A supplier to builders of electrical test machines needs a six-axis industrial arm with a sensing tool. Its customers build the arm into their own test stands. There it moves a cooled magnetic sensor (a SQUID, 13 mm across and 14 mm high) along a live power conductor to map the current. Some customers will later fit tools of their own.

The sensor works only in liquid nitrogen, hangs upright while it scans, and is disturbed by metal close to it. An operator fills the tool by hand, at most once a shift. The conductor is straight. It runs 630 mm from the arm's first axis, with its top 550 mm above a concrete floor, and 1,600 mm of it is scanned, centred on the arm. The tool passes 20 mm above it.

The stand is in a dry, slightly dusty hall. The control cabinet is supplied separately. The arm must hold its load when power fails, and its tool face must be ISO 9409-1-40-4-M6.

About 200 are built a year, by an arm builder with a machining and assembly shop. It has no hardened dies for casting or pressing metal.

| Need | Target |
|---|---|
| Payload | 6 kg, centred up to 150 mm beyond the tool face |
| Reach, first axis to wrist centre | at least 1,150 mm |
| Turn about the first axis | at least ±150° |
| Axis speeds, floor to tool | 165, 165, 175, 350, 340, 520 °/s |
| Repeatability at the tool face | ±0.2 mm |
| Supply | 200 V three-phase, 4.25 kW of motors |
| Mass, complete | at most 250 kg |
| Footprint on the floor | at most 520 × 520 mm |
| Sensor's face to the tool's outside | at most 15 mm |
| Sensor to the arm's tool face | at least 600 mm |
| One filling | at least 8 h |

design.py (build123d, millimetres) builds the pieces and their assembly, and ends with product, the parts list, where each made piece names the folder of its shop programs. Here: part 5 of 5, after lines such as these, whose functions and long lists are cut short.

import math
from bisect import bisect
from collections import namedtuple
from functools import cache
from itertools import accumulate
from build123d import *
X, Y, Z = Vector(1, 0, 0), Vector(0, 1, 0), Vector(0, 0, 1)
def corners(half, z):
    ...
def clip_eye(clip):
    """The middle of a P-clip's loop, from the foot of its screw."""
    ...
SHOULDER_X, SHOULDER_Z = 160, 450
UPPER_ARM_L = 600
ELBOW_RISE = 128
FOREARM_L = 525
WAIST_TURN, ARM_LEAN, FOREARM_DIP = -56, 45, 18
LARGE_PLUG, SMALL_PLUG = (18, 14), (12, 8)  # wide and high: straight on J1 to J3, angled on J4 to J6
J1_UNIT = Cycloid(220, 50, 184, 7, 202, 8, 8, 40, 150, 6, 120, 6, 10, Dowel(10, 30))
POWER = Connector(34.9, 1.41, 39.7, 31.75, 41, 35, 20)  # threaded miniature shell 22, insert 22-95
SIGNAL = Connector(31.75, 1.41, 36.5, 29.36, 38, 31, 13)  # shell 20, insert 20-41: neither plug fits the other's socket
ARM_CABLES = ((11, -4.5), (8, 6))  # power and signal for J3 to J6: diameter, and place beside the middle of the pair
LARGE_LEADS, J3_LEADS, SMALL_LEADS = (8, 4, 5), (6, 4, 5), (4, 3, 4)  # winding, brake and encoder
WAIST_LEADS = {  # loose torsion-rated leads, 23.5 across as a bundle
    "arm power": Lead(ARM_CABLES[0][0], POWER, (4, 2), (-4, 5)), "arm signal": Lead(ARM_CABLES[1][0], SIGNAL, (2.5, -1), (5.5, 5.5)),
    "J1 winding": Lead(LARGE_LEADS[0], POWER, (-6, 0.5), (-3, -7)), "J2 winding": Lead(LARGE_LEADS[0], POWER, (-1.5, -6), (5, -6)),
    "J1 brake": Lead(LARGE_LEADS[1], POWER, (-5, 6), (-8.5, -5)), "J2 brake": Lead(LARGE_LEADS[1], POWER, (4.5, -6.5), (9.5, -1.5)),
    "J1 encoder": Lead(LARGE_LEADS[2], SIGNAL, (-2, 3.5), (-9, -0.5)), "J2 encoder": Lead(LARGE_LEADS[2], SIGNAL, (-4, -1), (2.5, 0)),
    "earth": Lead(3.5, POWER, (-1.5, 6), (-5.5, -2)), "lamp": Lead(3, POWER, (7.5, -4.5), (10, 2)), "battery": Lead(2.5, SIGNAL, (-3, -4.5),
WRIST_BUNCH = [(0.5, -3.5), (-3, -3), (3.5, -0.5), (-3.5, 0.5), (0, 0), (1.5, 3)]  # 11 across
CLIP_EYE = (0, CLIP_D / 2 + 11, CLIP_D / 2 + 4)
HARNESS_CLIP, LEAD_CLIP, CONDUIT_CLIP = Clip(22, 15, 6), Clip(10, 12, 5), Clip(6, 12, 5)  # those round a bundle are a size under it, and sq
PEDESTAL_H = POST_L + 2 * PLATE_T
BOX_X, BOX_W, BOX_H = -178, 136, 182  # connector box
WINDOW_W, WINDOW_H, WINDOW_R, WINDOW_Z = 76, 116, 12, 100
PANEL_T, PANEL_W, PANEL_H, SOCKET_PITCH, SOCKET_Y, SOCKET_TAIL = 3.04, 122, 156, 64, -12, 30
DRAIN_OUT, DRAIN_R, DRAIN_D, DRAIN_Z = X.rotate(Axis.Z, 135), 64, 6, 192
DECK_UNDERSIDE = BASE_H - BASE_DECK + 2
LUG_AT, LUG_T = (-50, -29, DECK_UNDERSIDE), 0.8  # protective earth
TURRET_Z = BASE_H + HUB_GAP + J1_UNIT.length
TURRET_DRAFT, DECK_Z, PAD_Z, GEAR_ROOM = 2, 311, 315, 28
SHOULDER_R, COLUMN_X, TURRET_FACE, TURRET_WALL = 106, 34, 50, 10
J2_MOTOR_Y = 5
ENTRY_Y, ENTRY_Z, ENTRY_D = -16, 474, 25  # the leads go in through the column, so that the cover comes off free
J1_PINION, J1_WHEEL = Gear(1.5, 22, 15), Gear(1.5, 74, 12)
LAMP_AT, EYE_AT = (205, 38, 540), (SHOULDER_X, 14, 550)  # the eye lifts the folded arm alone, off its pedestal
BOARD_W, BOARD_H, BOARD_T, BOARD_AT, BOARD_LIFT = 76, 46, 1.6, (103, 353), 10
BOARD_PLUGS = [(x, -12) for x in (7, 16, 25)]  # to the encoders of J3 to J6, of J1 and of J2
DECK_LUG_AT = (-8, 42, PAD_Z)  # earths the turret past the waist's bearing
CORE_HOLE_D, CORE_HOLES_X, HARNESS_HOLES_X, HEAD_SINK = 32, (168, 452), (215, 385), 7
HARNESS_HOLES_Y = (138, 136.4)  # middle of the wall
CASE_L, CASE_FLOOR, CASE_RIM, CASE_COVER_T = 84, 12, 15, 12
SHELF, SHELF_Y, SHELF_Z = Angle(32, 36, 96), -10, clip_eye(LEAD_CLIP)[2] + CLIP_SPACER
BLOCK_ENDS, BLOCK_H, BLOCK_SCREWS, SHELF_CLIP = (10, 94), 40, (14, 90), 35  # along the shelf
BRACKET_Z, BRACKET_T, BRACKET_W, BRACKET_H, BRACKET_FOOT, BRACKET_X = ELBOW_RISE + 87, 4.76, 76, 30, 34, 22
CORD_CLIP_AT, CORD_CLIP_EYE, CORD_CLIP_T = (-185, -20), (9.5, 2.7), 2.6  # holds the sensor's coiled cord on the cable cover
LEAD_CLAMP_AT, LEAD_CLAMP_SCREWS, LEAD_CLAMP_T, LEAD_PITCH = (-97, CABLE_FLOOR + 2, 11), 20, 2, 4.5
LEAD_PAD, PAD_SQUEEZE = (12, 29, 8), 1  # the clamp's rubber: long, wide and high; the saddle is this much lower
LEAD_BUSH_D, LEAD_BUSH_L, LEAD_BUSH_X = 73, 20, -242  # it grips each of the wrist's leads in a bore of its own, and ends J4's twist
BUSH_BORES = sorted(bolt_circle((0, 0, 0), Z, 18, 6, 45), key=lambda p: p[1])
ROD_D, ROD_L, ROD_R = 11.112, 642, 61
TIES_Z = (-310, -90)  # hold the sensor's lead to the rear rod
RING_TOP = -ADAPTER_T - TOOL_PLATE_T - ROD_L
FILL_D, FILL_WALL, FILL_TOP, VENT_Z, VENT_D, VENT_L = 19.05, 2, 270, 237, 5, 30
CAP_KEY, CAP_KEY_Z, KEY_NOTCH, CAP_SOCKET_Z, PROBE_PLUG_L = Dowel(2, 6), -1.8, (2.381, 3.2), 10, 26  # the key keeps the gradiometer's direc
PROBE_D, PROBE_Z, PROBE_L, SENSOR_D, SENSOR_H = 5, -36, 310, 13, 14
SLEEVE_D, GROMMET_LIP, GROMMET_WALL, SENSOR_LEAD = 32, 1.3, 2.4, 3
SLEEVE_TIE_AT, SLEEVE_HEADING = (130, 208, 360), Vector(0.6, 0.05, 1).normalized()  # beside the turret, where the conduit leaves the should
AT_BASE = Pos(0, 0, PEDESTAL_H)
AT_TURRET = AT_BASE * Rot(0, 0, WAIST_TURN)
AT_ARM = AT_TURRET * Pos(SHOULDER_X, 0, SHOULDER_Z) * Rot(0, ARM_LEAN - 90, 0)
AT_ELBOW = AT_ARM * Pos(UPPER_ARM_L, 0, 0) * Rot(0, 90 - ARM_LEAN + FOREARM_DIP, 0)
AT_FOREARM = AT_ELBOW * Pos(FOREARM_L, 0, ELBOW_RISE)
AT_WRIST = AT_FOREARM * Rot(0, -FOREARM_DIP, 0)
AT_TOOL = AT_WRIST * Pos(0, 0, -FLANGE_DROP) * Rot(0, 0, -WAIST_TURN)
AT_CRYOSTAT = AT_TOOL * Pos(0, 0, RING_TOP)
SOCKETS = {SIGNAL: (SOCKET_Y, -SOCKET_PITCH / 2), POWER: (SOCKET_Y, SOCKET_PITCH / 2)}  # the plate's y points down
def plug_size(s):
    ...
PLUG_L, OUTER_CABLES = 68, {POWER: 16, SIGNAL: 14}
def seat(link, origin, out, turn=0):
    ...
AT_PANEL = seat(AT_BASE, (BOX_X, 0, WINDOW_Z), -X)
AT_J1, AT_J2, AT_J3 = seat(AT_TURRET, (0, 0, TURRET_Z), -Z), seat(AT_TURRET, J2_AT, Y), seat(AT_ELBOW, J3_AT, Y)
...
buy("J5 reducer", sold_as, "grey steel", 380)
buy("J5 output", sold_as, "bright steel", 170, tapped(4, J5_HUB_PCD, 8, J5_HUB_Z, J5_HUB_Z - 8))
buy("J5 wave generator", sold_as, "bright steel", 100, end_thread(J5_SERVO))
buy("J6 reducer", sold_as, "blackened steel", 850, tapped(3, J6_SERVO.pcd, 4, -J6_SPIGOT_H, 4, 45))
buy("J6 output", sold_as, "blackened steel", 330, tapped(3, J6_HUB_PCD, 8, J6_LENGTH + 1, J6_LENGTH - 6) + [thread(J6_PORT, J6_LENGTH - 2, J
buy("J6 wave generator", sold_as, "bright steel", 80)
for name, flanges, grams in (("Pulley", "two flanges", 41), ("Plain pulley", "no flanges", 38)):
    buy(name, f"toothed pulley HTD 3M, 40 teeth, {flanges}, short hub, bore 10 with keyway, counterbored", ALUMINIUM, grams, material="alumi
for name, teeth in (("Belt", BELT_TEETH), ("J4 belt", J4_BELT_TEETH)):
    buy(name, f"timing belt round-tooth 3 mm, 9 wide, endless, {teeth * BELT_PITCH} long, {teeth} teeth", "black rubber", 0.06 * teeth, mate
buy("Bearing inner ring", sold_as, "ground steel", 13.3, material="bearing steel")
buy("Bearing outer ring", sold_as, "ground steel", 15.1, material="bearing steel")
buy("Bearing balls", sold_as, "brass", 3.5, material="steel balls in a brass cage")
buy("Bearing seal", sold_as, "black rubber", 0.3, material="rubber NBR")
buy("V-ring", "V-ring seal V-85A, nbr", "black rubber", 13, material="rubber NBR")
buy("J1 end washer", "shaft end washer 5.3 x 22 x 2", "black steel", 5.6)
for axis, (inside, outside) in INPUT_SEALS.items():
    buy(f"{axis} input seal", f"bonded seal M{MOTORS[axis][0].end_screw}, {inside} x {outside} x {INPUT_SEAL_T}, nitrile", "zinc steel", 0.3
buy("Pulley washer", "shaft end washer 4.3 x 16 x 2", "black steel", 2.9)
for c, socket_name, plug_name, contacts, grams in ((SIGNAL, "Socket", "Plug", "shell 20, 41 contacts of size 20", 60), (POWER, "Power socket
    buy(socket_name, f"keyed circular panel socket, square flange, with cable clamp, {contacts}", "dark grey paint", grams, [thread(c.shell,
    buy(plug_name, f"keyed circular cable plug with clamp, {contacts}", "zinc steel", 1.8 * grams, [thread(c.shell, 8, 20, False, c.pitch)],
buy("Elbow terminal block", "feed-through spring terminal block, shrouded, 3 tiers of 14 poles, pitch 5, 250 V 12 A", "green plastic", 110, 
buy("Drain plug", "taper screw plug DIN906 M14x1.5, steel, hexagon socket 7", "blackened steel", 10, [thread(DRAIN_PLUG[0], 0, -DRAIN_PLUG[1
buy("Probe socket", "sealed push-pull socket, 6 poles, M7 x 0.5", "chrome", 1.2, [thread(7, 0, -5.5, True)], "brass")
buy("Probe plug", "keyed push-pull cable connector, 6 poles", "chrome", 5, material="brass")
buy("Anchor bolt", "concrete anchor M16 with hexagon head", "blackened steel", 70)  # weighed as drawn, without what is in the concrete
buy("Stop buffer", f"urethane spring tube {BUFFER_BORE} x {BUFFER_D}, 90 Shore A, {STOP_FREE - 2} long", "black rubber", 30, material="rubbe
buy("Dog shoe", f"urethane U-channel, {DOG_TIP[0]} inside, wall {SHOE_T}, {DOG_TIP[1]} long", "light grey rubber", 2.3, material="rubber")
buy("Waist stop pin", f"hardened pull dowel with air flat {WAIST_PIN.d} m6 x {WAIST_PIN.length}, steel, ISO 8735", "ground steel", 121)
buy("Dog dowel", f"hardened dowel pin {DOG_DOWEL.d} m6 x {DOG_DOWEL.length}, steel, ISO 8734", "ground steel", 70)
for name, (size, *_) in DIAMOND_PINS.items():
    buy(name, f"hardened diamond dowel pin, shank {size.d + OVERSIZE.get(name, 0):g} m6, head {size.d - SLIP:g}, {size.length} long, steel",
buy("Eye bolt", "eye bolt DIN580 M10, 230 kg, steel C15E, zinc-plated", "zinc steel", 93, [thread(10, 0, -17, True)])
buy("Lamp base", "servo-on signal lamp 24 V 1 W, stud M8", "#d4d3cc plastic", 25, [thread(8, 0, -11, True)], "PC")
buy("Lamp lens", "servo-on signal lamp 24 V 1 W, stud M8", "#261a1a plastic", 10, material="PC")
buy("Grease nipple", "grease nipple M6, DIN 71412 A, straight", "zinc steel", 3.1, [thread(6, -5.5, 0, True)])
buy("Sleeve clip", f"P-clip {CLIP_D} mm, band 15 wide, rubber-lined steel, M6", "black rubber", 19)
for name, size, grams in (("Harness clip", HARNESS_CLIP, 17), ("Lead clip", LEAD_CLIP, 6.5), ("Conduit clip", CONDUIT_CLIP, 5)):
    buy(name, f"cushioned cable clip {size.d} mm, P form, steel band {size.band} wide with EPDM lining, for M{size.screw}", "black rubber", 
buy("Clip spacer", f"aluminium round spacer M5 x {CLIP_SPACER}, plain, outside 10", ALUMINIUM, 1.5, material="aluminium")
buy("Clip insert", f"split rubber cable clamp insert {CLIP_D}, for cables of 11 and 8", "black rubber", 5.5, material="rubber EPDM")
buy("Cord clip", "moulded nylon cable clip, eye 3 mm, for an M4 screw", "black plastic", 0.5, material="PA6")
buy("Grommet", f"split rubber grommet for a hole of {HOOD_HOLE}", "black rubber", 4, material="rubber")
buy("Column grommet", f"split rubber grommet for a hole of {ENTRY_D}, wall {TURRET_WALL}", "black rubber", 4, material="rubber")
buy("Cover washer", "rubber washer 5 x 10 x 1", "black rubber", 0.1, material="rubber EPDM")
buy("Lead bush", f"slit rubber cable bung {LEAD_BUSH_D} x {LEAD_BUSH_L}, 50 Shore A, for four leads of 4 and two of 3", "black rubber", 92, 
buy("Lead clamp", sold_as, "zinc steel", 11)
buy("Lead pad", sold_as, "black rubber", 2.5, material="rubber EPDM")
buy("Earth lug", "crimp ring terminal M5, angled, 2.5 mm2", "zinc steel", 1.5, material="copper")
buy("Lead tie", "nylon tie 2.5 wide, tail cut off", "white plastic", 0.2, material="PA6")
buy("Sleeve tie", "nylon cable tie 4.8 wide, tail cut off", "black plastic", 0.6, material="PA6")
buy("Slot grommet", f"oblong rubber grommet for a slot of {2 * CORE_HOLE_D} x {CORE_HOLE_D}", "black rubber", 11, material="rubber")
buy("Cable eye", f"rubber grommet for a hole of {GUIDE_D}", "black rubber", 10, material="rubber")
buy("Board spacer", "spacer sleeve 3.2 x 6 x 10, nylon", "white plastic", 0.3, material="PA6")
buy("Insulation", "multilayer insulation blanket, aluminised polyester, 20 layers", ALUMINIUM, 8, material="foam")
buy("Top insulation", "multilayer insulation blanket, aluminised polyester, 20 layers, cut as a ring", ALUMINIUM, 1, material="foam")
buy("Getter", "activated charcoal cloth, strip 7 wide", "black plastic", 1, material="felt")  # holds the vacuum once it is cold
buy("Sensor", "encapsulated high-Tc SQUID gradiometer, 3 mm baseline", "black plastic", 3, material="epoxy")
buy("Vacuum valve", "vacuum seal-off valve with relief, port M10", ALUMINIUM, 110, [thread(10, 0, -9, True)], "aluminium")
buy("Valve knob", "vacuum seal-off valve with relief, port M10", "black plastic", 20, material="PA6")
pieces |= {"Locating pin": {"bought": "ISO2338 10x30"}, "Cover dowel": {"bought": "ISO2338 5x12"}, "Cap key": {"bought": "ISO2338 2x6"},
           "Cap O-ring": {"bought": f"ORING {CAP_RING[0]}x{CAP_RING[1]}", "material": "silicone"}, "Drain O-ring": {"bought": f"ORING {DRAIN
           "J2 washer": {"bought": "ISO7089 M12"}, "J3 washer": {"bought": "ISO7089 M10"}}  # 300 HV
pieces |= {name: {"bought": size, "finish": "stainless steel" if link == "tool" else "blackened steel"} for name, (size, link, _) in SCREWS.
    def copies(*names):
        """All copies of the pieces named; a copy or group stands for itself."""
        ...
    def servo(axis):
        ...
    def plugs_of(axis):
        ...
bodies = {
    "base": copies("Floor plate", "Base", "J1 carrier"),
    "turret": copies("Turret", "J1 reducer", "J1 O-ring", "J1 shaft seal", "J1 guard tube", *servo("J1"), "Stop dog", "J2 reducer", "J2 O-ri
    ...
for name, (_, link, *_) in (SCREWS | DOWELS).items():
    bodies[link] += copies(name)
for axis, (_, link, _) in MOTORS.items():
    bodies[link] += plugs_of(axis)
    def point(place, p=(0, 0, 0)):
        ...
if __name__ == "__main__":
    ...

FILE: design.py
    def way(place, direction=Z):
        return [round(v, 7) for v in ((place * Pos(direction)).position - place.position).normalized()]

    def hinge(name, parent, child, place, limits=None, drawn=0):
        """limits are the controller's; drawn is where the axis stands."""
        return {"name": name, "type": "hinge", "on": parent, "moves": child, "at": point(place), "axis": way(place), **({"range": [v - drawn for v in limits]} if limits else {})}

    def put(names, place=Pos(), direction=Z, travel=80):
        return {"put": copies(*([names] if isinstance(names, str) else names)), "from": way(place, direction), "travel": travel}

    def drive_in(name):
        size, _, places = SCREWS[name]
        return put(name, places[0], Z, int(size.split("x")[1]) + 4)

    def group(name, first, *steps):
        return {"group": name, "steps": [{"put": copies(*first)}, *steps]}

    def motor(axis):
        return [*servo(axis), f"{axis} rotor"]

    def plug_in(axis):
        return put(plugs_of(axis), MOTORS[axis][2], X, 16)

    def pulley_on(k, name, shaft):
        return [put(name, AT_PULLEYS[k - 1]), put(f"Pulley washer-{k}", AT_PULLEYS[k - 1]), drive_in(f"{shaft} screw")]

    def cycloid(axis, place, *steps):
        return group(f"{axis} unit", [f"{axis} reducer", f"{axis} carrier"] + ["J1 input"] * (axis == "J1"), put(f"{axis} O-ring", place, -Z, 50), put(f"{axis} dowel", place), *steps)

    def geared(axis):
        return group(f"{axis} drive", motor(axis), put(f"{axis} input", MOTORS[axis][2]), put(f"{axis} input seal", MOTORS[axis][2]), drive_in(f"{axis} input screw"))

    def lined_clip(k):
        return group(f"clip {k}", [f"Sleeve clip-{k}"], put(f"Clip insert-{k}", AT_CLIPS[k - 1], X, 20))

    def spaced_clip(k, screw):
        return [put(f"Clip spacer-{k}", AT_LEAD_CLIPS[k - 1], travel=30), put(f"Lead clip-{k}", AT_LEAD_CLIPS[k - 1], travel=30), drive_in(screw)]

    def strain_wave(axis):
        return [f"{axis} reducer", f"{axis} output", f"{axis} wave generator"]

    # The leads are drawn through with their crimped contacts bare, and these then click into the plugs. That, and greasing the reducers, is done before the covers go on; these steps are left out
    order = [
        {"put": ["Floor plate-1"]}, put("Post"), put(["Rail-4", "Rail-6"], travel=560), put(["Rail-5", "Rail-7"], travel=560),
        put(["Front rail", "Rail-2"], travel=100), put(["Rail-1", "Rail-3"], travel=100), put("Top plate"),
        put("Locating pin"), put("Anchor bolt"), *[lined_clip(k + 1) for k in range(len(AT_CLIPS))], group("pinned base", ["Base"], put("Waist stop pin"), put("Drain O-ring"), put("Drain plug", direction=DRAIN_OUT, travel=20)),
        cycloid("J1", AT_J1, put("J1 centre gear"), drive_in("J1 gear screw")),
        group("waist", ["Turret"], put("J1 shaft seal", AT_J1), put("@J1 unit", AT_J1), drive_in("J1 case screw"), put("@pinned base", AT_J1), drive_in("J1 carrier screw"),
              put("Cable retainer", AT_J1, travel=200), drive_in("Retainer screw"), put("Earth lug-1", AT_J1, travel=200), drive_in("Lug screw"),
              put("Earth lug-2", travel=260), drive_in("Deck lug screw"), put("Eye bolt"), put("Grease nipple-3"), put("Turret vent screw-1", travel=14)),
        put("@waist"), *[{"put": [f"Base screw-{k + 1}"], "path": [[0, 0, 45], [x, y, 0]]} for k, (x, y, _) in enumerate(corners(150, 0))],
        drive_in("Earth screw"), put("Dog dowel", AT_DOG), put("Stop dog", AT_DOG), drive_in("Stop dog screw"), put("Dog shoe", AT_DOG), drive_in("Shoe screw"),
        put("Stop pin-1", AT_J2, travel=110), put("Stop buffer-1", AT_J2), put("J1 guard tube", travel=260),
        group("J1 drive", motor("J1"), put("J1 pinion", AT_M1), put("J1 end washer", AT_M1), drive_in("J1 pinion screw")), put("@J1 drive", travel=300), drive_in("J1 motor screw"), plug_in("J1"),
        put("J2 shaft seal", AT_J2, -Z, 150), cycloid("J2", AT_J2, put("Grease nipple-1", AT_J2)), put("@J2 unit", AT_J2), drive_in("J2 case screw"),
        geared("J2"), put("@J2 drive", AT_J2, -Z, 200), drive_in("J2 motor screw"), plug_in("J2"),
        put("Turret vent screw-2", AT_BOARD, travel=14), put("Column grommet", AT_TURRET, -X, 22),
        put("Board spacer", AT_BOARD, travel=130), put("Battery board", AT_BOARD, travel=130), drive_in("Board screw"), put(["Lamp base", "Lamp lens"]),
        put("@clip 1", AT_TURRET, (0, 1, 1)), drive_in("Deck clip screw"),
        put("Harness bracket", travel=260), drive_in("Harness bracket screw"), put("Harness clip", AT_J2), drive_in("Harness clip screw"),
        put("Upper arm", AT_J2), put("J2 washer", AT_J2), drive_in("J2 carrier screw"), put("@clip 2", AT_J2), put("@clip 3", AT_J2), drive_in("Arm clip screw"), put("Slot grommet", AT_J2, travel=25),
        cycloid("J3", AT_J3, put("Grease nipple-2", AT_J3)),
        group("J4 unit", strain_wave("J4"), put("J4 pulley", AT_J4, -Z), drive_in("J4 pulley screw"), put("Elbow cover", AT_J4), drive_in("J4 case screw")),
        geared("J3"), group("J4 drive", motor("J4"), put("J4 motor plate", AT_J4), drive_in("J4 motor screw"), *pulley_on(3, "Pulley-2", "J4 rotor")),
        group("J4 guard", ["J4 guard plate"], put("J4 guard tube", AT_HOOD, travel=130)),
        group("elbow drives", ["Elbow housing"], put("Stop pin-2", AT_J3), put("Stop buffer-2", AT_J3), put("J3 shaft seal", AT_J3), put("@J3 unit", AT_J3), drive_in("J3 case screw"),
              put("@J3 drive", AT_J3, -Z, 280), drive_in("J3 motor screw"), plug_in("J3"), drive_in("Elbow vent screw"), put("@clip 4", AT_J3), drive_in("Elbow clip screw"),
              put("Cover dowel", AT_J4), put("@J4 unit", AT_J4, travel=110), drive_in("Elbow cover screw"),
              # Through the window the belt slides onto the flangeless J4 pulley. The motor comes in 6 nearer, hooks it, is drawn outward to tension it, and is screwed down.
              put("J4 belt", AT_HOOD), put("@J4 drive", AT_HOOD), drive_in("J4 plate screw"), plug_in("J4"),
              put("@J4 guard", AT_HOOD, travel=130), put("Terminal shelf", AT_HOOD), drive_in("Guard plate screw"), put("Elbow terminal block", AT_ELBOW), drive_in("Elbow block screw"),
              *spaced_clip(2, "Hood clip screw"), put("Lead clip-3", AT_HOOD), drive_in("J3 clip screw")),
        put("@elbow drives", AT_J3, -Z), put("J3 washer", AT_J3), drive_in("J3 carrier screw"),
        # The forearm's screws take a bit 350 long, through the fork's window.
        group("forearm shell", ["Forearm"], put("J4 dowel", AT_HOOD), put("V-ring", AT_HOOD)), put("@forearm shell", AT_J4), drive_in("Forearm screw"), put("Lead bush", AT_J4, travel=310), *spaced_clip(1, "Shelf clip screw"),
        put("Fork lid", AT_J4, travel=180), drive_in("Fork lid screw"),
        group("wrist shell", ["Wrist body"], put("J5 dowel", AT_J5, -Z), put(["Bearing outer ring", "Bearing balls", "Bearing seal", "Bearing inner ring"], AT_J5)),
        put("@wrist shell", AT_J4, travel=140), put(strain_wave("J5"), AT_MOTOR_PLATE), drive_in("J5 case screw"),
        drive_in("J5 output screw"), put("Trunnion", AT_J5), drive_in("Trunnion screw"),
        # The J5 motor is plugged outside the forearm, on its leads' service loop.
        put("Motor plate", AT_MOTOR_PLATE), group("J5 drive", motor("J5"), plug_in("J5")), put("@J5 drive", AT_J5, travel=160), drive_in("J5 motor screw"),
        # The belt is laid round the motor's pulley and slid onto the plain one; then the plate is drawn back to tension it, and screwed down.
        *pulley_on(1, "Plain pulley", "J5 input"), *pulley_on(2, "Pulley-1", "J5 rotor"), put("Belt", AT_MOTOR_PLATE), drive_in("Motor plate screw"),
        group("pinned flange", ["Tool flange"], put("J6 dowel", AT_TOOL), put("Tool dowel", AT_J6)),
        group("J6 drive", strain_wave("J6"), put(motor("J6")), drive_in("J6 motor screw"), put("J6 cam screw", AT_J6), drive_in("J6 port plug"),
              put("@pinned flange", AT_J6), drive_in("Flange screw")),
        put("@J6 drive", AT_J6, travel=140), drive_in("J6 case screw"),
        {"put": plugs_of("J6"), "path": [[22 * v for v in way(AT_WRIST, -X)], [160 * v for v in way(AT_FOREARM, -Z)]]}, put("Hatch cover", AT_WRIST, -X, 20), drive_in("Hatch screw"), put("Wrist cap"), drive_in("Wrist cap screw"),
        put("Belt cover", AT_MOTOR_PLATE), drive_in("Belt cover screw"), drive_in("Inspection screw"), drive_in("Small inspection screw"), put(["Lead clamp", "Lead pad"], AT_J5), drive_in("Lead clamp screw"),
        put("Cable cover", AT_J5), drive_in("Cable cover screw"), put("Cord clip", AT_J5), drive_in("Cord clip screw"),
        put("Motor hood", AT_HOOD, travel=130), drive_in("Hood screw"), put("Grommet-1", AT_GROMMETS[0], travel=20), put("Grommet-2", AT_GROMMETS[1], travel=20),
        put("Cable bracket", AT_ELBOW), drive_in("Bracket screw"), put("Cable eye", AT_J4, travel=20),
        put("Shoulder cover", AT_J2, -Z, 160), *[put(f"{name}-{k + 1}", place, travel=14) for k, place in enumerate(SCREWS["Shoulder cover screw"][2]) for name in ("Cover washer", "Shoulder cover screw")],
        put("Connector plate", AT_PANEL), drive_in("Connector plate screw"), put(["Socket", "Power socket"], AT_PANEL), drive_in("Socket screw"), put(["Plug", "Power plug"], AT_PANEL),
        group("warm neck", ["Neck tube"], put("Vent pipe", AT_TOOL, X)), group("cup", ["Inner vessel"], put("Sensor seat", travel=130)),
        group("cold vessel", ["Jacket lid"], drive_in("Lid screw"), put(["Vacuum valve", "Valve knob"]), put("@warm neck"), put("Cold neck", AT_J6), put("Getter", AT_J6), put("Top insulation", AT_J6),
              put("Inner lid", AT_J6), put("@cup", AT_J6), put("Insulation", AT_J6, travel=140)),
        group("probe", ["Probe cap"], put("Cap O-ring", AT_J6), put(["Cap key", "Probe socket"], AT_PROBE_PLUG), put("Probe stem", AT_J6), put("Sensor", AT_J6)),
        group("cryostat", ["Jacket foot"], put("Tool ring", AT_J6), drive_in("Jacket screw"), put("Nose", AT_J6), put("Jacket"), put("@cold vessel", travel=260),
              put("@probe", travel=340), put("Probe plug", AT_PROBE_PLUG), put("Rod"), drive_in("Lower rod screw"), {"put": copies("Lead tie"), "in_place": "tied"}, put("Tool plate"), drive_in("Upper rod screw")),
        put("Tool adapter", AT_J6), put("@cryostat", AT_J6), drive_in("Tool screw"),
        *[put(f"Conduit clip-{k + 1}", place, travel=30) for k, place in enumerate(AT_CONDUIT_CLIPS)], *[drive_in(f"{link} conduit screw") for link in ("Elbow", "Arm", "Pedestal")],
        {"put": copies("Sleeve tie"), "in_place": "tied"}]

    tubes = ["Front rail-1", *copies("Rail")]
    joins = [
        *[[post_name, plate, "weld"] for post_name in copies("Post") for plate in ("Floor plate-1", "Top plate-1")],  # MIG fillets
        *[[name, f"Post-{(k + step) % 4 + 1}", "weld"] for k, name in enumerate(tubes) for step in (2, 3)],
        *[[name, "Top plate-1", "press"] for name in copies("Locating pin")], *[[name, "Elbow housing-1", "press"] for name in copies("Cover dowel", "J3 shaft seal")], ["J4 guard tube-1", "J4 guard plate-1", "press"],
        *[[name, "Turret-1", "press"] for name in copies("J1 shaft seal", "J2 shaft seal", "J1 guard tube")],
        ["V-ring-1", "Forearm-1", "press"], ["Lead bush-1", "Forearm-1", "press"], ["Cap key-1", "Probe cap-1", "press"],
        ["Waist stop pin-1", "Base-1", "glue"],  # retaining compound, which leaves no hoop stress in the iron
        *[[copy, f"{holder}-1", "press"] for name, (_, _, holder, _) in DOWELS.items() for copy in copies(name)],
        ["Stop pin-1", "Turret-1", "press"], ["Stop pin-2", "Elbow housing-1", "press"], *[[f"Stop buffer-{k}", f"Stop pin-{k}", "press"] for k in (1, 2)],
        ["Cap O-ring-1", "Probe cap-1", "press"], ["Cap O-ring-1", "Neck tube-1", "press"],
        ["Probe plug-1", "Probe socket-1", "press"],  # its latch is left out
        *[[copy, f"{part}-1", "snap"] for axis in MOTORS for copy, part in zip(plugs_of(axis), servo(axis))],
        *[[f"Sleeve clip-{k + 1}", f"Clip insert-{k + 1}", "clamp"] for k in range(len(AT_CLIPS))],
        ["Bearing outer ring-1", "Wrist body-1", "press"],  # a light push against its shoulder
        *[[f"{a}-1", f"{b}-1", "glue"] for a, b in (  # vacuum-tight epoxy
            ("Jacket", "Jacket foot"), ("Jacket lid", "Jacket"), ("Nose", "Jacket foot"), ("Neck tube", "Jacket lid"), ("Cold neck", "Jacket lid"), ("Inner lid", "Cold neck"), ("Inner vessel", "Inner lid"),
            ("Vacuum valve", "Jacket lid"), ("Probe stem", "Probe cap"), ("Sensor", "Probe stem"), ("Sensor seat", "Inner vessel"), ("Insulation", "Inner vessel"), ("Top insulation", "Inner lid"), ("Getter", "Inner lid"))],
        ["Vent pipe-1", "Neck tube-1", "weld"],  # TIG
        *[[name, "Rod-3", "tie"] for name in copies("Lead tie")]]

    links = {"base": AT_BASE, "turret": AT_TURRET, "upper arm": AT_ARM, "elbow": AT_ELBOW, "forearm": AT_FOREARM, "wrist": AT_WRIST, "tool": AT_TOOL}

    def run(link, *stops):
        """Stops (x, y, z, heading) of a cable, in the link's coordinates."""
        return [[link, point(links[link], (x, y, z)), way(links[link], heading)] for x, y, z, heading in stops]

    def cable(d, *runs, finish="black rubber"):
        return {"d": d, "finish": finish, "through": [stop for stops in runs for stop in stops]}

    def lead_ends(axis):
        """The stops at which the leads enter a servo's plugs for winding, brake and encoder, in its link's coordinates."""
        s, link, _ = MOTORS[axis]
        width, height = plug_size(s)
        outlet, heading = ((height, 0, 0), -X) if plug_size(s) == LARGE_PLUG else ((height / 2, width / 2, 0), -Y)
        return [(*point(place, outlet), way(place, heading)) for place in (links[link].inverse() * plug_at for plug_at in AT_PLUGS[axis])]

    def coil(x, y, z, turns, pitch=7, radius=3 * SENSOR_LEAD):
        """The stops of a coiled cord that runs toward -x."""
        angles = [k * math.pi / 2 for k in range(4 * turns + 1)]
        return [(x - pitch * a / math.tau, y - radius * math.sin(a), z - radius * math.cos(a), (-pitch / math.tau, -radius * math.cos(a), radius * math.sin(a))) for a in angles]

    SLEEVE, EARTH, USES = "#3c3c3e plastic", "green-yellow plastic", ("winding", "brake", "encoder")
    deck_eye, low_eye, high_eye, elbow_eye = ((link.inverse() * place * Pos(CLIP_EYE)).position for link, place in zip((AT_TURRET, AT_ARM, AT_ARM, AT_ELBOW), AT_CLIPS))
    side_entry, top_entry, guide = ((AT_ELBOW.inverse() * place).position for place in (*AT_GROMMETS, AT_GUIDE))
    board_plugs = [(BOARD_AT[0] + x, J2_MOTOR_Y - BOARD_LIFT - BOARD_T - 7, BOARD_AT[1] + z, -Y) for x, z in BOARD_PLUGS]
    cord_eye = (AT_FOREARM.inverse() * AT_CORD_CLIP * Pos(0, *CORD_CLIP_EYE)).position
    harness_eyes = [(AT_TURRET.inverse() * place * Pos(clip_eye(HARNESS_CLIP))).position for place in AT_HARNESS_CLIPS]
    wrist_eye, hood_eye, j3_eye = ((AT_ELBOW.inverse() * place * Pos(clip_eye(LEAD_CLIP))).position for place in AT_LEAD_CLIPS)
    block_in, block_out = SHELF_Y + SHELF.width / 2, SHELF_Y - SHELF.width / 2
    tiers = [ELBOW_RISE + SHELF_Z + BRACKET_T + BLOCK_H * (k + 0.5) / 3 for k in range(3)]
    base_loop = [(-85, -50, 72, (0.8, -1, -0.6)), (5, -98, 30, (1, 0, -0.25)), (102, 0, 15, Y), (5, 98, 15, -X), (-72, 36, 16, (0, -1, 0.1)), (-32, -6, 44, (1, 0, 0.9)), (0, 0, 115, Z), (0, 0, DECK_UNDERSIDE, Z)]

    def from_socket(socket, y, z):
        return [(x, SOCKET_Y + y, WINDOW_Z - SOCKETS[socket][1] + z, X) for x in (BOX_X - PANEL_T + 12, BOX_X + SOCKET_TAIL)]

    def beside(stops, offset):
        """The stops of one lead of a bundle, which lies off its middle by offset at the last of them."""
        out, last = [], Vector(stops[-1][3])
        for *centre, heading in stops[::-1]:
            heading = Vector(heading).normalized()
            offset, last = offset - (last + heading) * (offset.dot(heading) / (1 + last.dot(heading))), heading
            out.insert(0, (*(Vector(centre) + offset), heading))
        return out

    def waist_lead(name, *runs, **finish):
        """From its socket's clamp by one slack turn in the base and up the waist axis to the two clips on the turret. J1's 170 degrees spread over the metre between them."""
        lead = WAIST_LEADS[name]
        offset, grip = Vector(lead.in_bundle), Z * HARNESS_CLIP.band / 2
        return cable(lead.d, run("base", *from_socket(lead.socket, *lead.in_socket), *beside(base_loop, offset)),
                     run("turret", *[(*(p + offset), Z) for p in (Z * (PAD_Z - 15), harness_eyes[0] - grip, harness_eyes[1] + grip)]), *runs, **finish)

    def through_column(y, z, heading=X):
        return [(COLUMN_X + TURRET_WALL / 2 + 8 * step * heading.X, ENTRY_Y + y, ENTRY_Z + z, heading) for step in (-1, 1)]

    def battery_end(axis):
        """Beside the encoder's lead, in the same plug."""
        x, y, z, heading = lead_ends(axis)[2]
        return x, y, z - 4, heading

    def conduit_clip_run(link, k):
        eye = (links[link].inverse() * AT_CONDUIT_CLIPS[k] * Pos(clip_eye(CONDUIT_CLIP))).position
        return run(link, *[(eye.X + step * CONDUIT_CLIP.band / 2, eye.Y, eye.Z, -X) for step in (1, -1)])

    def shoulder_loop(aside):
        """From the deck's clip past the J2 axis to the arm's, so that its length hardly changes."""
        return (run("turret", (deck_eye.X + aside, deck_eye.Y - 8, deck_eye.Z, Y), (deck_eye.X + aside, deck_eye.Y + 6, deck_eye.Z, Y), (24 + aside, 132, 305, (0.25, 1, -0.55)),
                    (66, 195 - aside, 295, (1, 0.55, 0.3)), (*(Vector(SLEEVE_TIE_AT) - Y * aside), SLEEVE_HEADING))
                + run("upper arm", (20, 203, aside - 6, (1, -0.2, 0.25)), (low_eye.X - 8, low_eye.Y, aside, X), (low_eye.X + 10, low_eye.Y, aside, X)))

    def elbow_loop(aside):
        """Likewise past the J3 axis, to the clip on the belt case."""
        return (run("upper arm", (high_eye.X - 10, high_eye.Y, aside, X), (high_eye.X + 8, high_eye.Y, aside, X))
                + run("elbow", (25 - aside, 196, 0, (0.7, 0, 0.7)), (112 - aside, 152, 105, (0, -0.7, 0.7)), (elbow_eye.X + 8, elbow_eye.Y, elbow_eye.Z - aside, -X), (elbow_eye.X - 10, elbow_eye.Y, elbow_eye.Z - aside, -X)))

    def through_j4(k):
        """The kth of six leads: from the terminal block to the clip on the J4 axis, through the hollow unit, where J4 twists them over 85 diameters, to the bush in the forearm, and on to the clamp in the cable cheek."""
        (y, z), (u, v, _), x, across = WRIST_BUNCH[k], BUSH_BORES[k], -74 - 5 * k, LEAD_CLAMP_AT[2] + LEAD_PITCH * (k - 2.5)
        return (run("elbow", (x, block_out, tiers[k // 3], -Y), (x, -42 - k // 3 * 4, (tiers[k // 3] + ELBOW_RISE + z) / 2, -Z), (x, block_out, ELBOW_RISE + z, Y), *[(along, y, ELBOW_RISE + z, X) for along in (wrist_eye.X - 7, CASE_L + 20)])
                + run("forearm", (-330, (y + u) / 2, (z + v) / 2 - 14, X), *[(LEAD_BUSH_X + along, u, v, X) for along in (0, LEAD_BUSH_L)], (-181, 36, 10 + 3.8 * k, (0.45, 1, 0)), (-154, 57, 10 + 3.8 * k, X),
                      *[(LEAD_CLAMP_AT[0] + step * LEAD_PAD[0] / 2, LEAD_CLAMP_AT[1] + (LEAD_PAD[2] - PAD_SQUEEZE) / 2, across, X) for step in (-1, 1)]))

    def service_loop(k, end):
        """From the clamp back along the cheek and down beside the J5 motor. With the clamp off, the motor comes right out on its leads."""
        x, y, _, _ = end
        low = -27 - 3.6 * k
        return run("forearm", (-78 + 4 * k, 56, -13.5, -Z), (-91, 56, low, -X), (-160, 61, low + 1, -X), (x, y + 7 + 7 * k, low + 8, (0, -1, 0.8 - 0.35 * k)), end)

    def round_trunnion(k):
        """From the clamp by a slack bow and most of a turn into the trunnion: J5 winds and unwinds it."""
        r = 17 + 4.5 * k
        return run("forearm", (-50, 57, r - 20, X), (0, 60, r, X), (r, 60, 0, -Z), (2, 60, 1 - r, -X))

    # Supply, all from the cabinet, which is left out:
    #   200 V three-phase, one amplifier a motor: J1 and J2 8.2 A, J3 4 A, J4 and J5 1.5 A, J6 0.9 A; short peaks of 2.8 times that (23 A at most).
    #     Lower plug (J1 and J2 on its six large contacts), winding leads of J1 and J2, arm power cable. Cores: 1.5 mm2 for J1, J2 and earth, 0.75 for J3, 0.34 for J4 to J6.
    #   24 V, 3 A from the brake relays, for six spring-applied brakes and the servo-on lamp. Lower plug (0.25 mm2, two common returns), brake leads of J1 and J2, arm power cable, lamp lead.
    #   5 V, 1 A from the amplifiers' encoder inputs, with a serial pair for each encoder. Upper plug, encoder leads of J1 and J2, arm signal cable.
    #   3 V, 0.12 mA from the battery board, by a lead each to the encoder plugs of J1 and J2, and by one to the upper socket, where it joins the arm signal cable.
    #   The leads of J1 and J2 run unbroken from the sockets to their plugs, the two arm cables to the terminal block under the elbow's hood, and the leads of J3 to J6 from there to theirs.
    #   Earth: from five contacts of the lower socket to a lug in the base, and by a lead of its own to one on the turret. Elbow, forearm and wrist are earthed by their motors' earth cores;
    #     the upper arm holds only sheathed cables. Each cable of many cores is drawn as one
    #   The SQUID has a screened lead of its own, outside the arm, to its flux-locked loop.
    # Each amplifier trips on overload. The stop buttons on cabinet and pendant drop the contactors ahead of the amplifiers and the brake relays, so that all brakes close.
    cables = [
        # from the plugs to the floor
        cable(OUTER_CABLES[SIGNAL], run("base", (BOX_X - PANEL_T - PLUG_L, SOCKET_Y, WINDOW_Z + SOCKET_PITCH / 2, -X), (-298, -10, 92, (-0.4, 0, -1)), (-350, 2, -80, (-0.1, 0.1, -1)), (-355, 65, -380, (0, 0.4, -1)),
                                        (-350, 230, 7 - PEDESTAL_H, Y), (-350, 380, 7 - PEDESTAL_H, Y))),
        cable(OUTER_CABLES[POWER], run("base", (BOX_X - PANEL_T - PLUG_L, SOCKET_Y, WINDOW_Z - SOCKET_PITCH / 2, -X), (-310, -22, 28, (-0.6, -0.1, -1)), (-405, -30, -250, (-0.15, 0.05, -1)), (-405, 10, -470, (0.1, 0.3, -1)),
                                       (-376, 110, 8 - PEDESTAL_H, Y), (-385, 380, 8 - PEDESTAL_H, Y))),
        # earth, the J1 and J2 motors, the lamp and the battery
        cable(WAIST_LEADS["earth"].d, run("base", *from_socket(POWER, 1, 8), (-95, -4, 105, (1, 0, 1.2)), (LUG_AT[0] - 8, LUG_AT[1], LUG_AT[2] - 10, Z)), finish=EARTH),
        waist_lead("earth", run("turret", (-15, -8, 425, (-0.3, 0.1, 1)), (-18, 16, 450, Y), (-16, 42, 410, -Z), (DECK_LUG_AT[0] - 8, DECK_LUG_AT[1], PAD_Z + 10, -Z)), finish=EARTH),
        *[waist_lead(f"J1 {use}", run("turret", (x, -46, z, (0, -1, 0.2)), (-42, y, end[2], -X), end))
          for use, end, (x, y, z) in zip(USES, lead_ends("J1"), ((-4, -100, 426), (-12, -92, 436), (-16, -94, 470)))],
        *[waist_lead(f"J2 {use}", run("turret", (x, ENTRY_Y + y, 446 + z, Z), *through_column(y, z), (70 + z, ENTRY_Y + y, 450, -Z), (63 + z, (ENTRY_Y + end[1]) / 2, low, -Y), (end[0] - 18 - d, end[1], end[2] - 18 - d, Z), end))
          for use, d, end, (x, y, z, low) in zip(USES, LARGE_LEADS, lead_ends("J2"), ((4, 0, 5, 393), (14, -6, -1, 385), (11, 6, -1.5, 376)))],
        waist_lead("lamp", run("turret", (24, 4, 450, (0.1, 0.35, 1)), (41, 30, 510, (0.6, 0.2, 0.8)), (70, 34, 532, (1, 0, 0.4)), (150, 38, 557, X), (LAMP_AT[0] - 11, LAMP_AT[1], LAMP_AT[2] + 14, X))),
        waist_lead("battery", run("turret", (18, -14, 448, (0.2, 0, 1)), *through_column(3, -7), (58, ENTRY_Y + 3, 450, -Z), (88, -39, 368, (1, -0.2, -0.8)), (*board_plugs[0][:3], Y))),
        cable(WAIST_LEADS["battery"].d, run("turret", board_plugs[1], (88, -42, 368, (-1, 0.2, 0.8)), (58, ENTRY_Y, 450, Z), *through_column(0, -7, -X), (18, -40, 468, -Y), (-42, -98, 490, -X), battery_end("J1"))),
        cable(WAIST_LEADS["battery"].d, run("turret", board_plugs[2], (85, -70, 365, (-0.8, -1, 0.4)), (62, -138, 425, (0, -0.3, 1)), battery_end("J2"))),
        # the arm cables: over and down to the deck's clip, well inside the upper arm's swing, round the shoulder, inside the upper arm, round the elbow, and into the hood
        *[waist_lead(name, run("turret", (aside - 9, -15, 490, Z), (aside + 5, 16, 524, (0.45, 1, 0)), (aside + 19, 47, 490, -Z), (deck_eye.X + aside, deck_eye.Y - 44, deck_eye.Z + 36, -Z)),
                     shoulder_loop(aside),
                     run("upper arm", (HARNESS_HOLES_X[0], HARNESS_HOLES_Y[0], aside, (1, -0.65, 0)), (300, 110, aside, X), (HARNESS_HOLES_X[1], HARNESS_HOLES_Y[1], aside, (1, 0.65, 0))),
                     elbow_loop(aside),
                     run("elbow", (side_entry.X, side_entry.Y + 5, side_entry.Z - aside, -Y), (side_entry.X - 14, block_in, side_entry.Z - aside, (-0.85, -1, 0))))
          for name, (_, aside) in zip(("arm power", "arm signal"), ARM_CABLES)],
        cable(SLEEVE_D, shoulder_loop(0)[1:-1], finish=SLEEVE), cable(SLEEVE_D, elbow_loop(0)[1:-1], finish=SLEEVE),
        # J3: three leads from the block to the clip under the hood; in one sleeve through the cable eye and down to the clip behind the belt case; and from there to their plugs
        *[cable(d, run("elbow", (x, block_out, tiers[0], -Y), (*(hood_eye - Z * 7), Z))) for d, x in zip(J3_LEADS, (-32, -42, -52))],
        cable(11, run("elbow", (*(hood_eye - Z * 7), Z), (*(hood_eye + Z * 7), Z), (-22, -50, 228, Z), (guide.X, guide.Y, guide.Z + 13, (1, 0.15, 0.2)), (67, -70, 325, (0, -1, 0.4)),
                      (-45, -163, 250, (-0.35, 0, -1)), (-105, -147, 88, -Z), (-62, -156, 47, (1, -0.2, 0.05)), (-12, -126, 62, (0.2, 1, 0)), (*(j3_eye - Y * 7), Y), (*(j3_eye + Y * 7), Y))),
        *[cable(d, run("elbow", (*(j3_eye + Y * 7), Y), (-45, y, 50, (-1, slant, -0.2)), (-80, end[1], 21, -Z), end)) for d, end, (y, slant) in zip(J3_LEADS, lead_ends("J3"), ((-38, 0), (-45, -0.3), (-52, -0.8)))],
        # J4; J5 by its service loop; J6 by way of the trunnion
        *[cable(d, run("elbow", (end[0], block_out, tiers[2], -Y), (end[0], end[1], tiers[0], -Z), end)) for d, end in zip(SMALL_LEADS, lead_ends("J4"))],
        *[cable(d, through_j4(k), service_loop(k, end)) for k, (d, end) in enumerate(zip(SMALL_LEADS, lead_ends("J5")[::-1]))],
        *[cable(d, through_j4(k + 3), round_trunnion(k), run("wrist", *bend, end)) for k, (d, end, bend) in enumerate(zip(SMALL_LEADS, lead_ends("J6"), (
            [(-13, 50, -3, (0.2, -1, 0.8)), (-17, 26, 4, (-0.7, -0.6, 0.3))],
            [(-12, 53, -10, (0.2, -0.6, 0.8)), (2, 27, 16, (-0.9, -0.8, 1)), (-17, 23.3, 28, -X), (-29, 11, 28, -Y)],
            [(-15, 55, 1, (0.3, -0.3, 0.7)), (-7, 40, 8, (0.1, -0.8, -0.2)), (3, 22, 20, (0.3, 0, 0.7)), (3, 23.3, 38, Z), (-17, 23.3, 57, -X), (-29, 11, 57, -Y)])))],
        # the SQUID's wires in the stem; its lead from the cap's plug up the rear rod; two coils, which pay out 400 for J5 and J6 and 250 for J4
        cable(1.3, run("tool", *[(0, y, RING_TOP + z, heading) for y, z, heading in ((0, PROBE_Z, Z), (0, FILL_TOP + CAP_SOCKET_Z - 4, Z), (4, FILL_TOP + CAP_SOCKET_Z, Y))]), finish="copper"),
        cable(SENSOR_LEAD, run("tool", (0, 9.5 + PROBE_PLUG_L, RING_TOP + FILL_TOP + CAP_SOCKET_Z, Y), (-4, 50, TIES_Z[0] - 50, (-0.3, 0.2, 1)), *[(-(ROD_D + SENSOR_LEAD) / 2, ROD_R, z, Z) for z in TIES_Z], (-38, 84, -25, (-0.5, 0.5, 0.7))),
              run("forearm", *coil(-45, 80, -10, 16), *[(cord_eye.X + x, cord_eye.Y, cord_eye.Z, -X) for x in (6, -6)], (-224, 100, -22, -X), *coil(-238, 88, -10, 10)), conduit_clip_run("elbow", 0)[:1], finish="light grey plastic"),
        # From there in a conduit: clipped to the elbow, past the J3 axis, clipped twice to the upper arm, and tied to the shoulder's sleeve.
        # It hangs from the sleeve in a loop of 1100 to its clip on the pedestal; at J1's limits the way round the base takes 750.
        cable(CONDUIT_CLIP.d, conduit_clip_run("elbow", 0), run("elbow", (40, 112, 115, (0, 1, -0.1)), (42, 176, 65, (-0.1, 0.15, -1)), (30, 180, -25, (-0.6, 0, -0.8))),
              conduit_clip_run("upper arm", 2), run("upper arm", (345, 147, -29, -X), (235, 150, -34, -X)), conduit_clip_run("upper arm", 1),
              run("upper arm", (105, 186, -32, (-1, 1, 0)), (5, 226, -22, (-1, 0.1, 0))), [["turret", point(AT_SLEEVE_TIE, (-(SLEEVE_D + CONDUIT_CLIP.d) / 2, 0, 2)), way(AT_SLEEVE_TIE, -Z)]],
              run("base", (170, 152, 168, -Z), (165, 165, 45, (0, 0.2, -1)), (140, 205, 5, (-0.7, 0.7, 0)), (50, 305, 22, (-0.7, 0.7, -0.1)), (15, 325, -60, (0.1, -0.2, -1)), (75, 255, -190, (1, -1, 0)), (122, 196, -70, Z)),
              conduit_clip_run("base", 3), run("base", (30, 200, -75, (-0.2, 0.15, -1)), (-40, 290, -500, (-0.3, 0.3, -1)), (-150, 380, 3 - PEDESTAL_H, (-1, 0.6, 0)), (-300, 440, 3 - PEDESTAL_H, -X)))]

    def over(x, y, lift=0):
        wrist = AT_WRIST.position + Vector(x, y, lift)
        out, up = math.hypot(wrist.X, wrist.Y) - SHOULDER_X, wrist.Z - PEDESTAL_H - SHOULDER_Z
        span, fore = math.hypot(out, up), math.hypot(FOREARM_L, ELBOW_RISE)
        rise = math.atan2(up, out) + math.acos((UPPER_ARM_L ** 2 + span ** 2 - fore ** 2) / (2 * UPPER_ARM_L * span))
        dip = math.degrees(math.atan2(ELBOW_RISE, FOREARM_L) - math.atan2(up - UPPER_ARM_L * math.sin(rise), out - UPPER_ARM_L * math.cos(rise))) - FOREARM_DIP
        waist, shoulder = math.degrees(math.atan2(wrist.Y, wrist.X)) - WAIST_TURN, 90 - math.degrees(rise) - ARM_LEAN
        return {name: round(v, 1) for name, v in (("J1", waist), ("J2", shoulder), ("J3", dip - shoulder), ("J4", 0), ("J5", -dip), ("J6", waist))}

    product = {
        "name": "Six-axis industrial arm on a pedestal, with a SQUID cryostat tool",
        "yearly": 200,
        "pieces": pieces, "bodies": bodies, "joins": joins, "order": order, "cables": cables,
        "joints": [
            hinge("J1", "base", "turret", AT_TURRET * Pos(0, 0, TURRET_Z - J1_UNIT.length / 2), (-170, 170), WAIST_TURN),
            hinge("J2", "turret", "upper arm", AT_J2, (-100, 155), ARM_LEAN),
            hinge("J3", "upper arm", "elbow", AT_J3, (-58, 165), 90 - ARM_LEAN + FOREARM_DIP),  # from the forearm in line with the upper arm, as far as the links clear
            hinge("J4", "elbow", "forearm", AT_J4, (-180, 180)),
            hinge("J5", "forearm", "wrist", seat(AT_FOREARM, (0, 0, 0), Y), (-114, 114), 90 - FOREARM_DIP),  # the tool plate meets the forearm at 117; the bare wrist makes 140
            hinge("J6", "wrist", "tool", AT_J6, (-360, 360)),  # the bare wrist's range; the sensor's lead and the open nitrogen bath allow less
            *[hinge(name, parent, name, place) for name, parent, place in (
                ("J1 input", "turret", AT_J1), ("J1 rotor", "turret", AT_M1), ("J2 rotor", "turret", AT_M2), ("J3 rotor", "elbow", AT_M3), ("J4 input", "elbow", AT_J4),
                ("J4 rotor", "elbow", AT_M4), ("J5 input", "forearm", AT_PULLEYS[0]), ("J5 rotor", "forearm", AT_M5), ("J6 rotor", "wrist", AT_M6))]],
        "stops": [{"joint": axis, "at": at - drawn, "between": pair} for axis, ends, drawn, pair in (
            ("J1", (-171.3, 171.3), WAIST_TURN, ["Dog shoe-1", "Waist stop pin-1"]), ("J2", (-100.9, 156.7), ARM_LEAN, ["Upper arm-1", "Stop buffer-1"]),
            ("J3", (-58.9, 166.4), 90 - ARM_LEAN + FOREARM_DIP, ["Stop buffer-2", "Upper arm-1"])) for at in ends],
        "couples": [
            *[{"follows": follower, "drive": axis, "ratio": ratio, "between": [f"{axis} {fast}-1", f"{axis} {slow}-1"], "unit": True} for follower, axis, ratio, fast, slow in (
                ("J1 input", "J1", -32.54, "input", "carrier"), ("J2 rotor", "J2", 121, "input", "carrier"), ("J3 rotor", "J3", -121, "input", "carrier"),
                ("J4 input", "J4", -50, "wave generator", "output"), ("J5 input", "J5", 100, "wave generator", "output"), ("J6 rotor", "J6", -50, "wave generator", "output"))],
            {"follows": "J1 rotor", "drive": "J1 input", "ratio": -J1_WHEEL.teeth / J1_PINION.teeth, "between": ["J1 pinion-1", "J1 centre gear-1"]},
            {"follows": "J4 rotor", "drive": "J4 input", "between": ["Pulley-2", "J4 pulley-1"], "belt": "J4 belt-1"},
            {"follows": "J5 rotor", "drive": "J5 input", "between": ["Pulley-1", "Plain pulley-1"], "belt": "Belt-1"}],
        "drives": [{"joint": axis, "by": [f"{axis} motor-1", f"{axis} rotor-1"], "rated": rated, "peak": peak, "speed": speed, "brake": True} for axis, rated, peak, speed in (
            ("J1", 410, 800, 165), ("J2", 412, 1000, 165), ("J3", 167, 400, 175), ("J4", 34, 98, 350), ("J5", 28, 57, 340), ("J6", 11, 33, 520))],
        "tools": [{"on": "Tool flange-1", "at": point(AT_TOOL), "payload_kg": 6}],
        "show": [{"move": move, "seconds": seconds} for move, seconds in (
            *[(over(0, y), 0.5) for y in (300, 600, 930, 1260, 1560, 1860)], (over(0, 930, 200), 1.2),
            (over(0, 930, 200) | {"J4": 10, "J5": -6, "J6": 90}, 0.8), (over(0, 930, 200) | {"J4": -10, "J6": 0}, 1), (over(0, 0, 200) | {"J1": -62}, 1.4), (over(0, 0), 1))],  # the tool leans 13 degrees at most; the controller's limit for it is 15
        "stands": False, "mounted": copies("Floor plate", "Anchor bolt"),
        "spec": {"grams": 220000, "volts": 200, "watts": 4250,
                 "flows": [{"of": "nitrogen", "bar": 0.1, "in": point(AT_CRYOSTAT, (15, 0, 20)), "out": point(AT_CRYOSTAT, (VENT_L, 0, VENT_Z)), "bore": 2.5}]}}
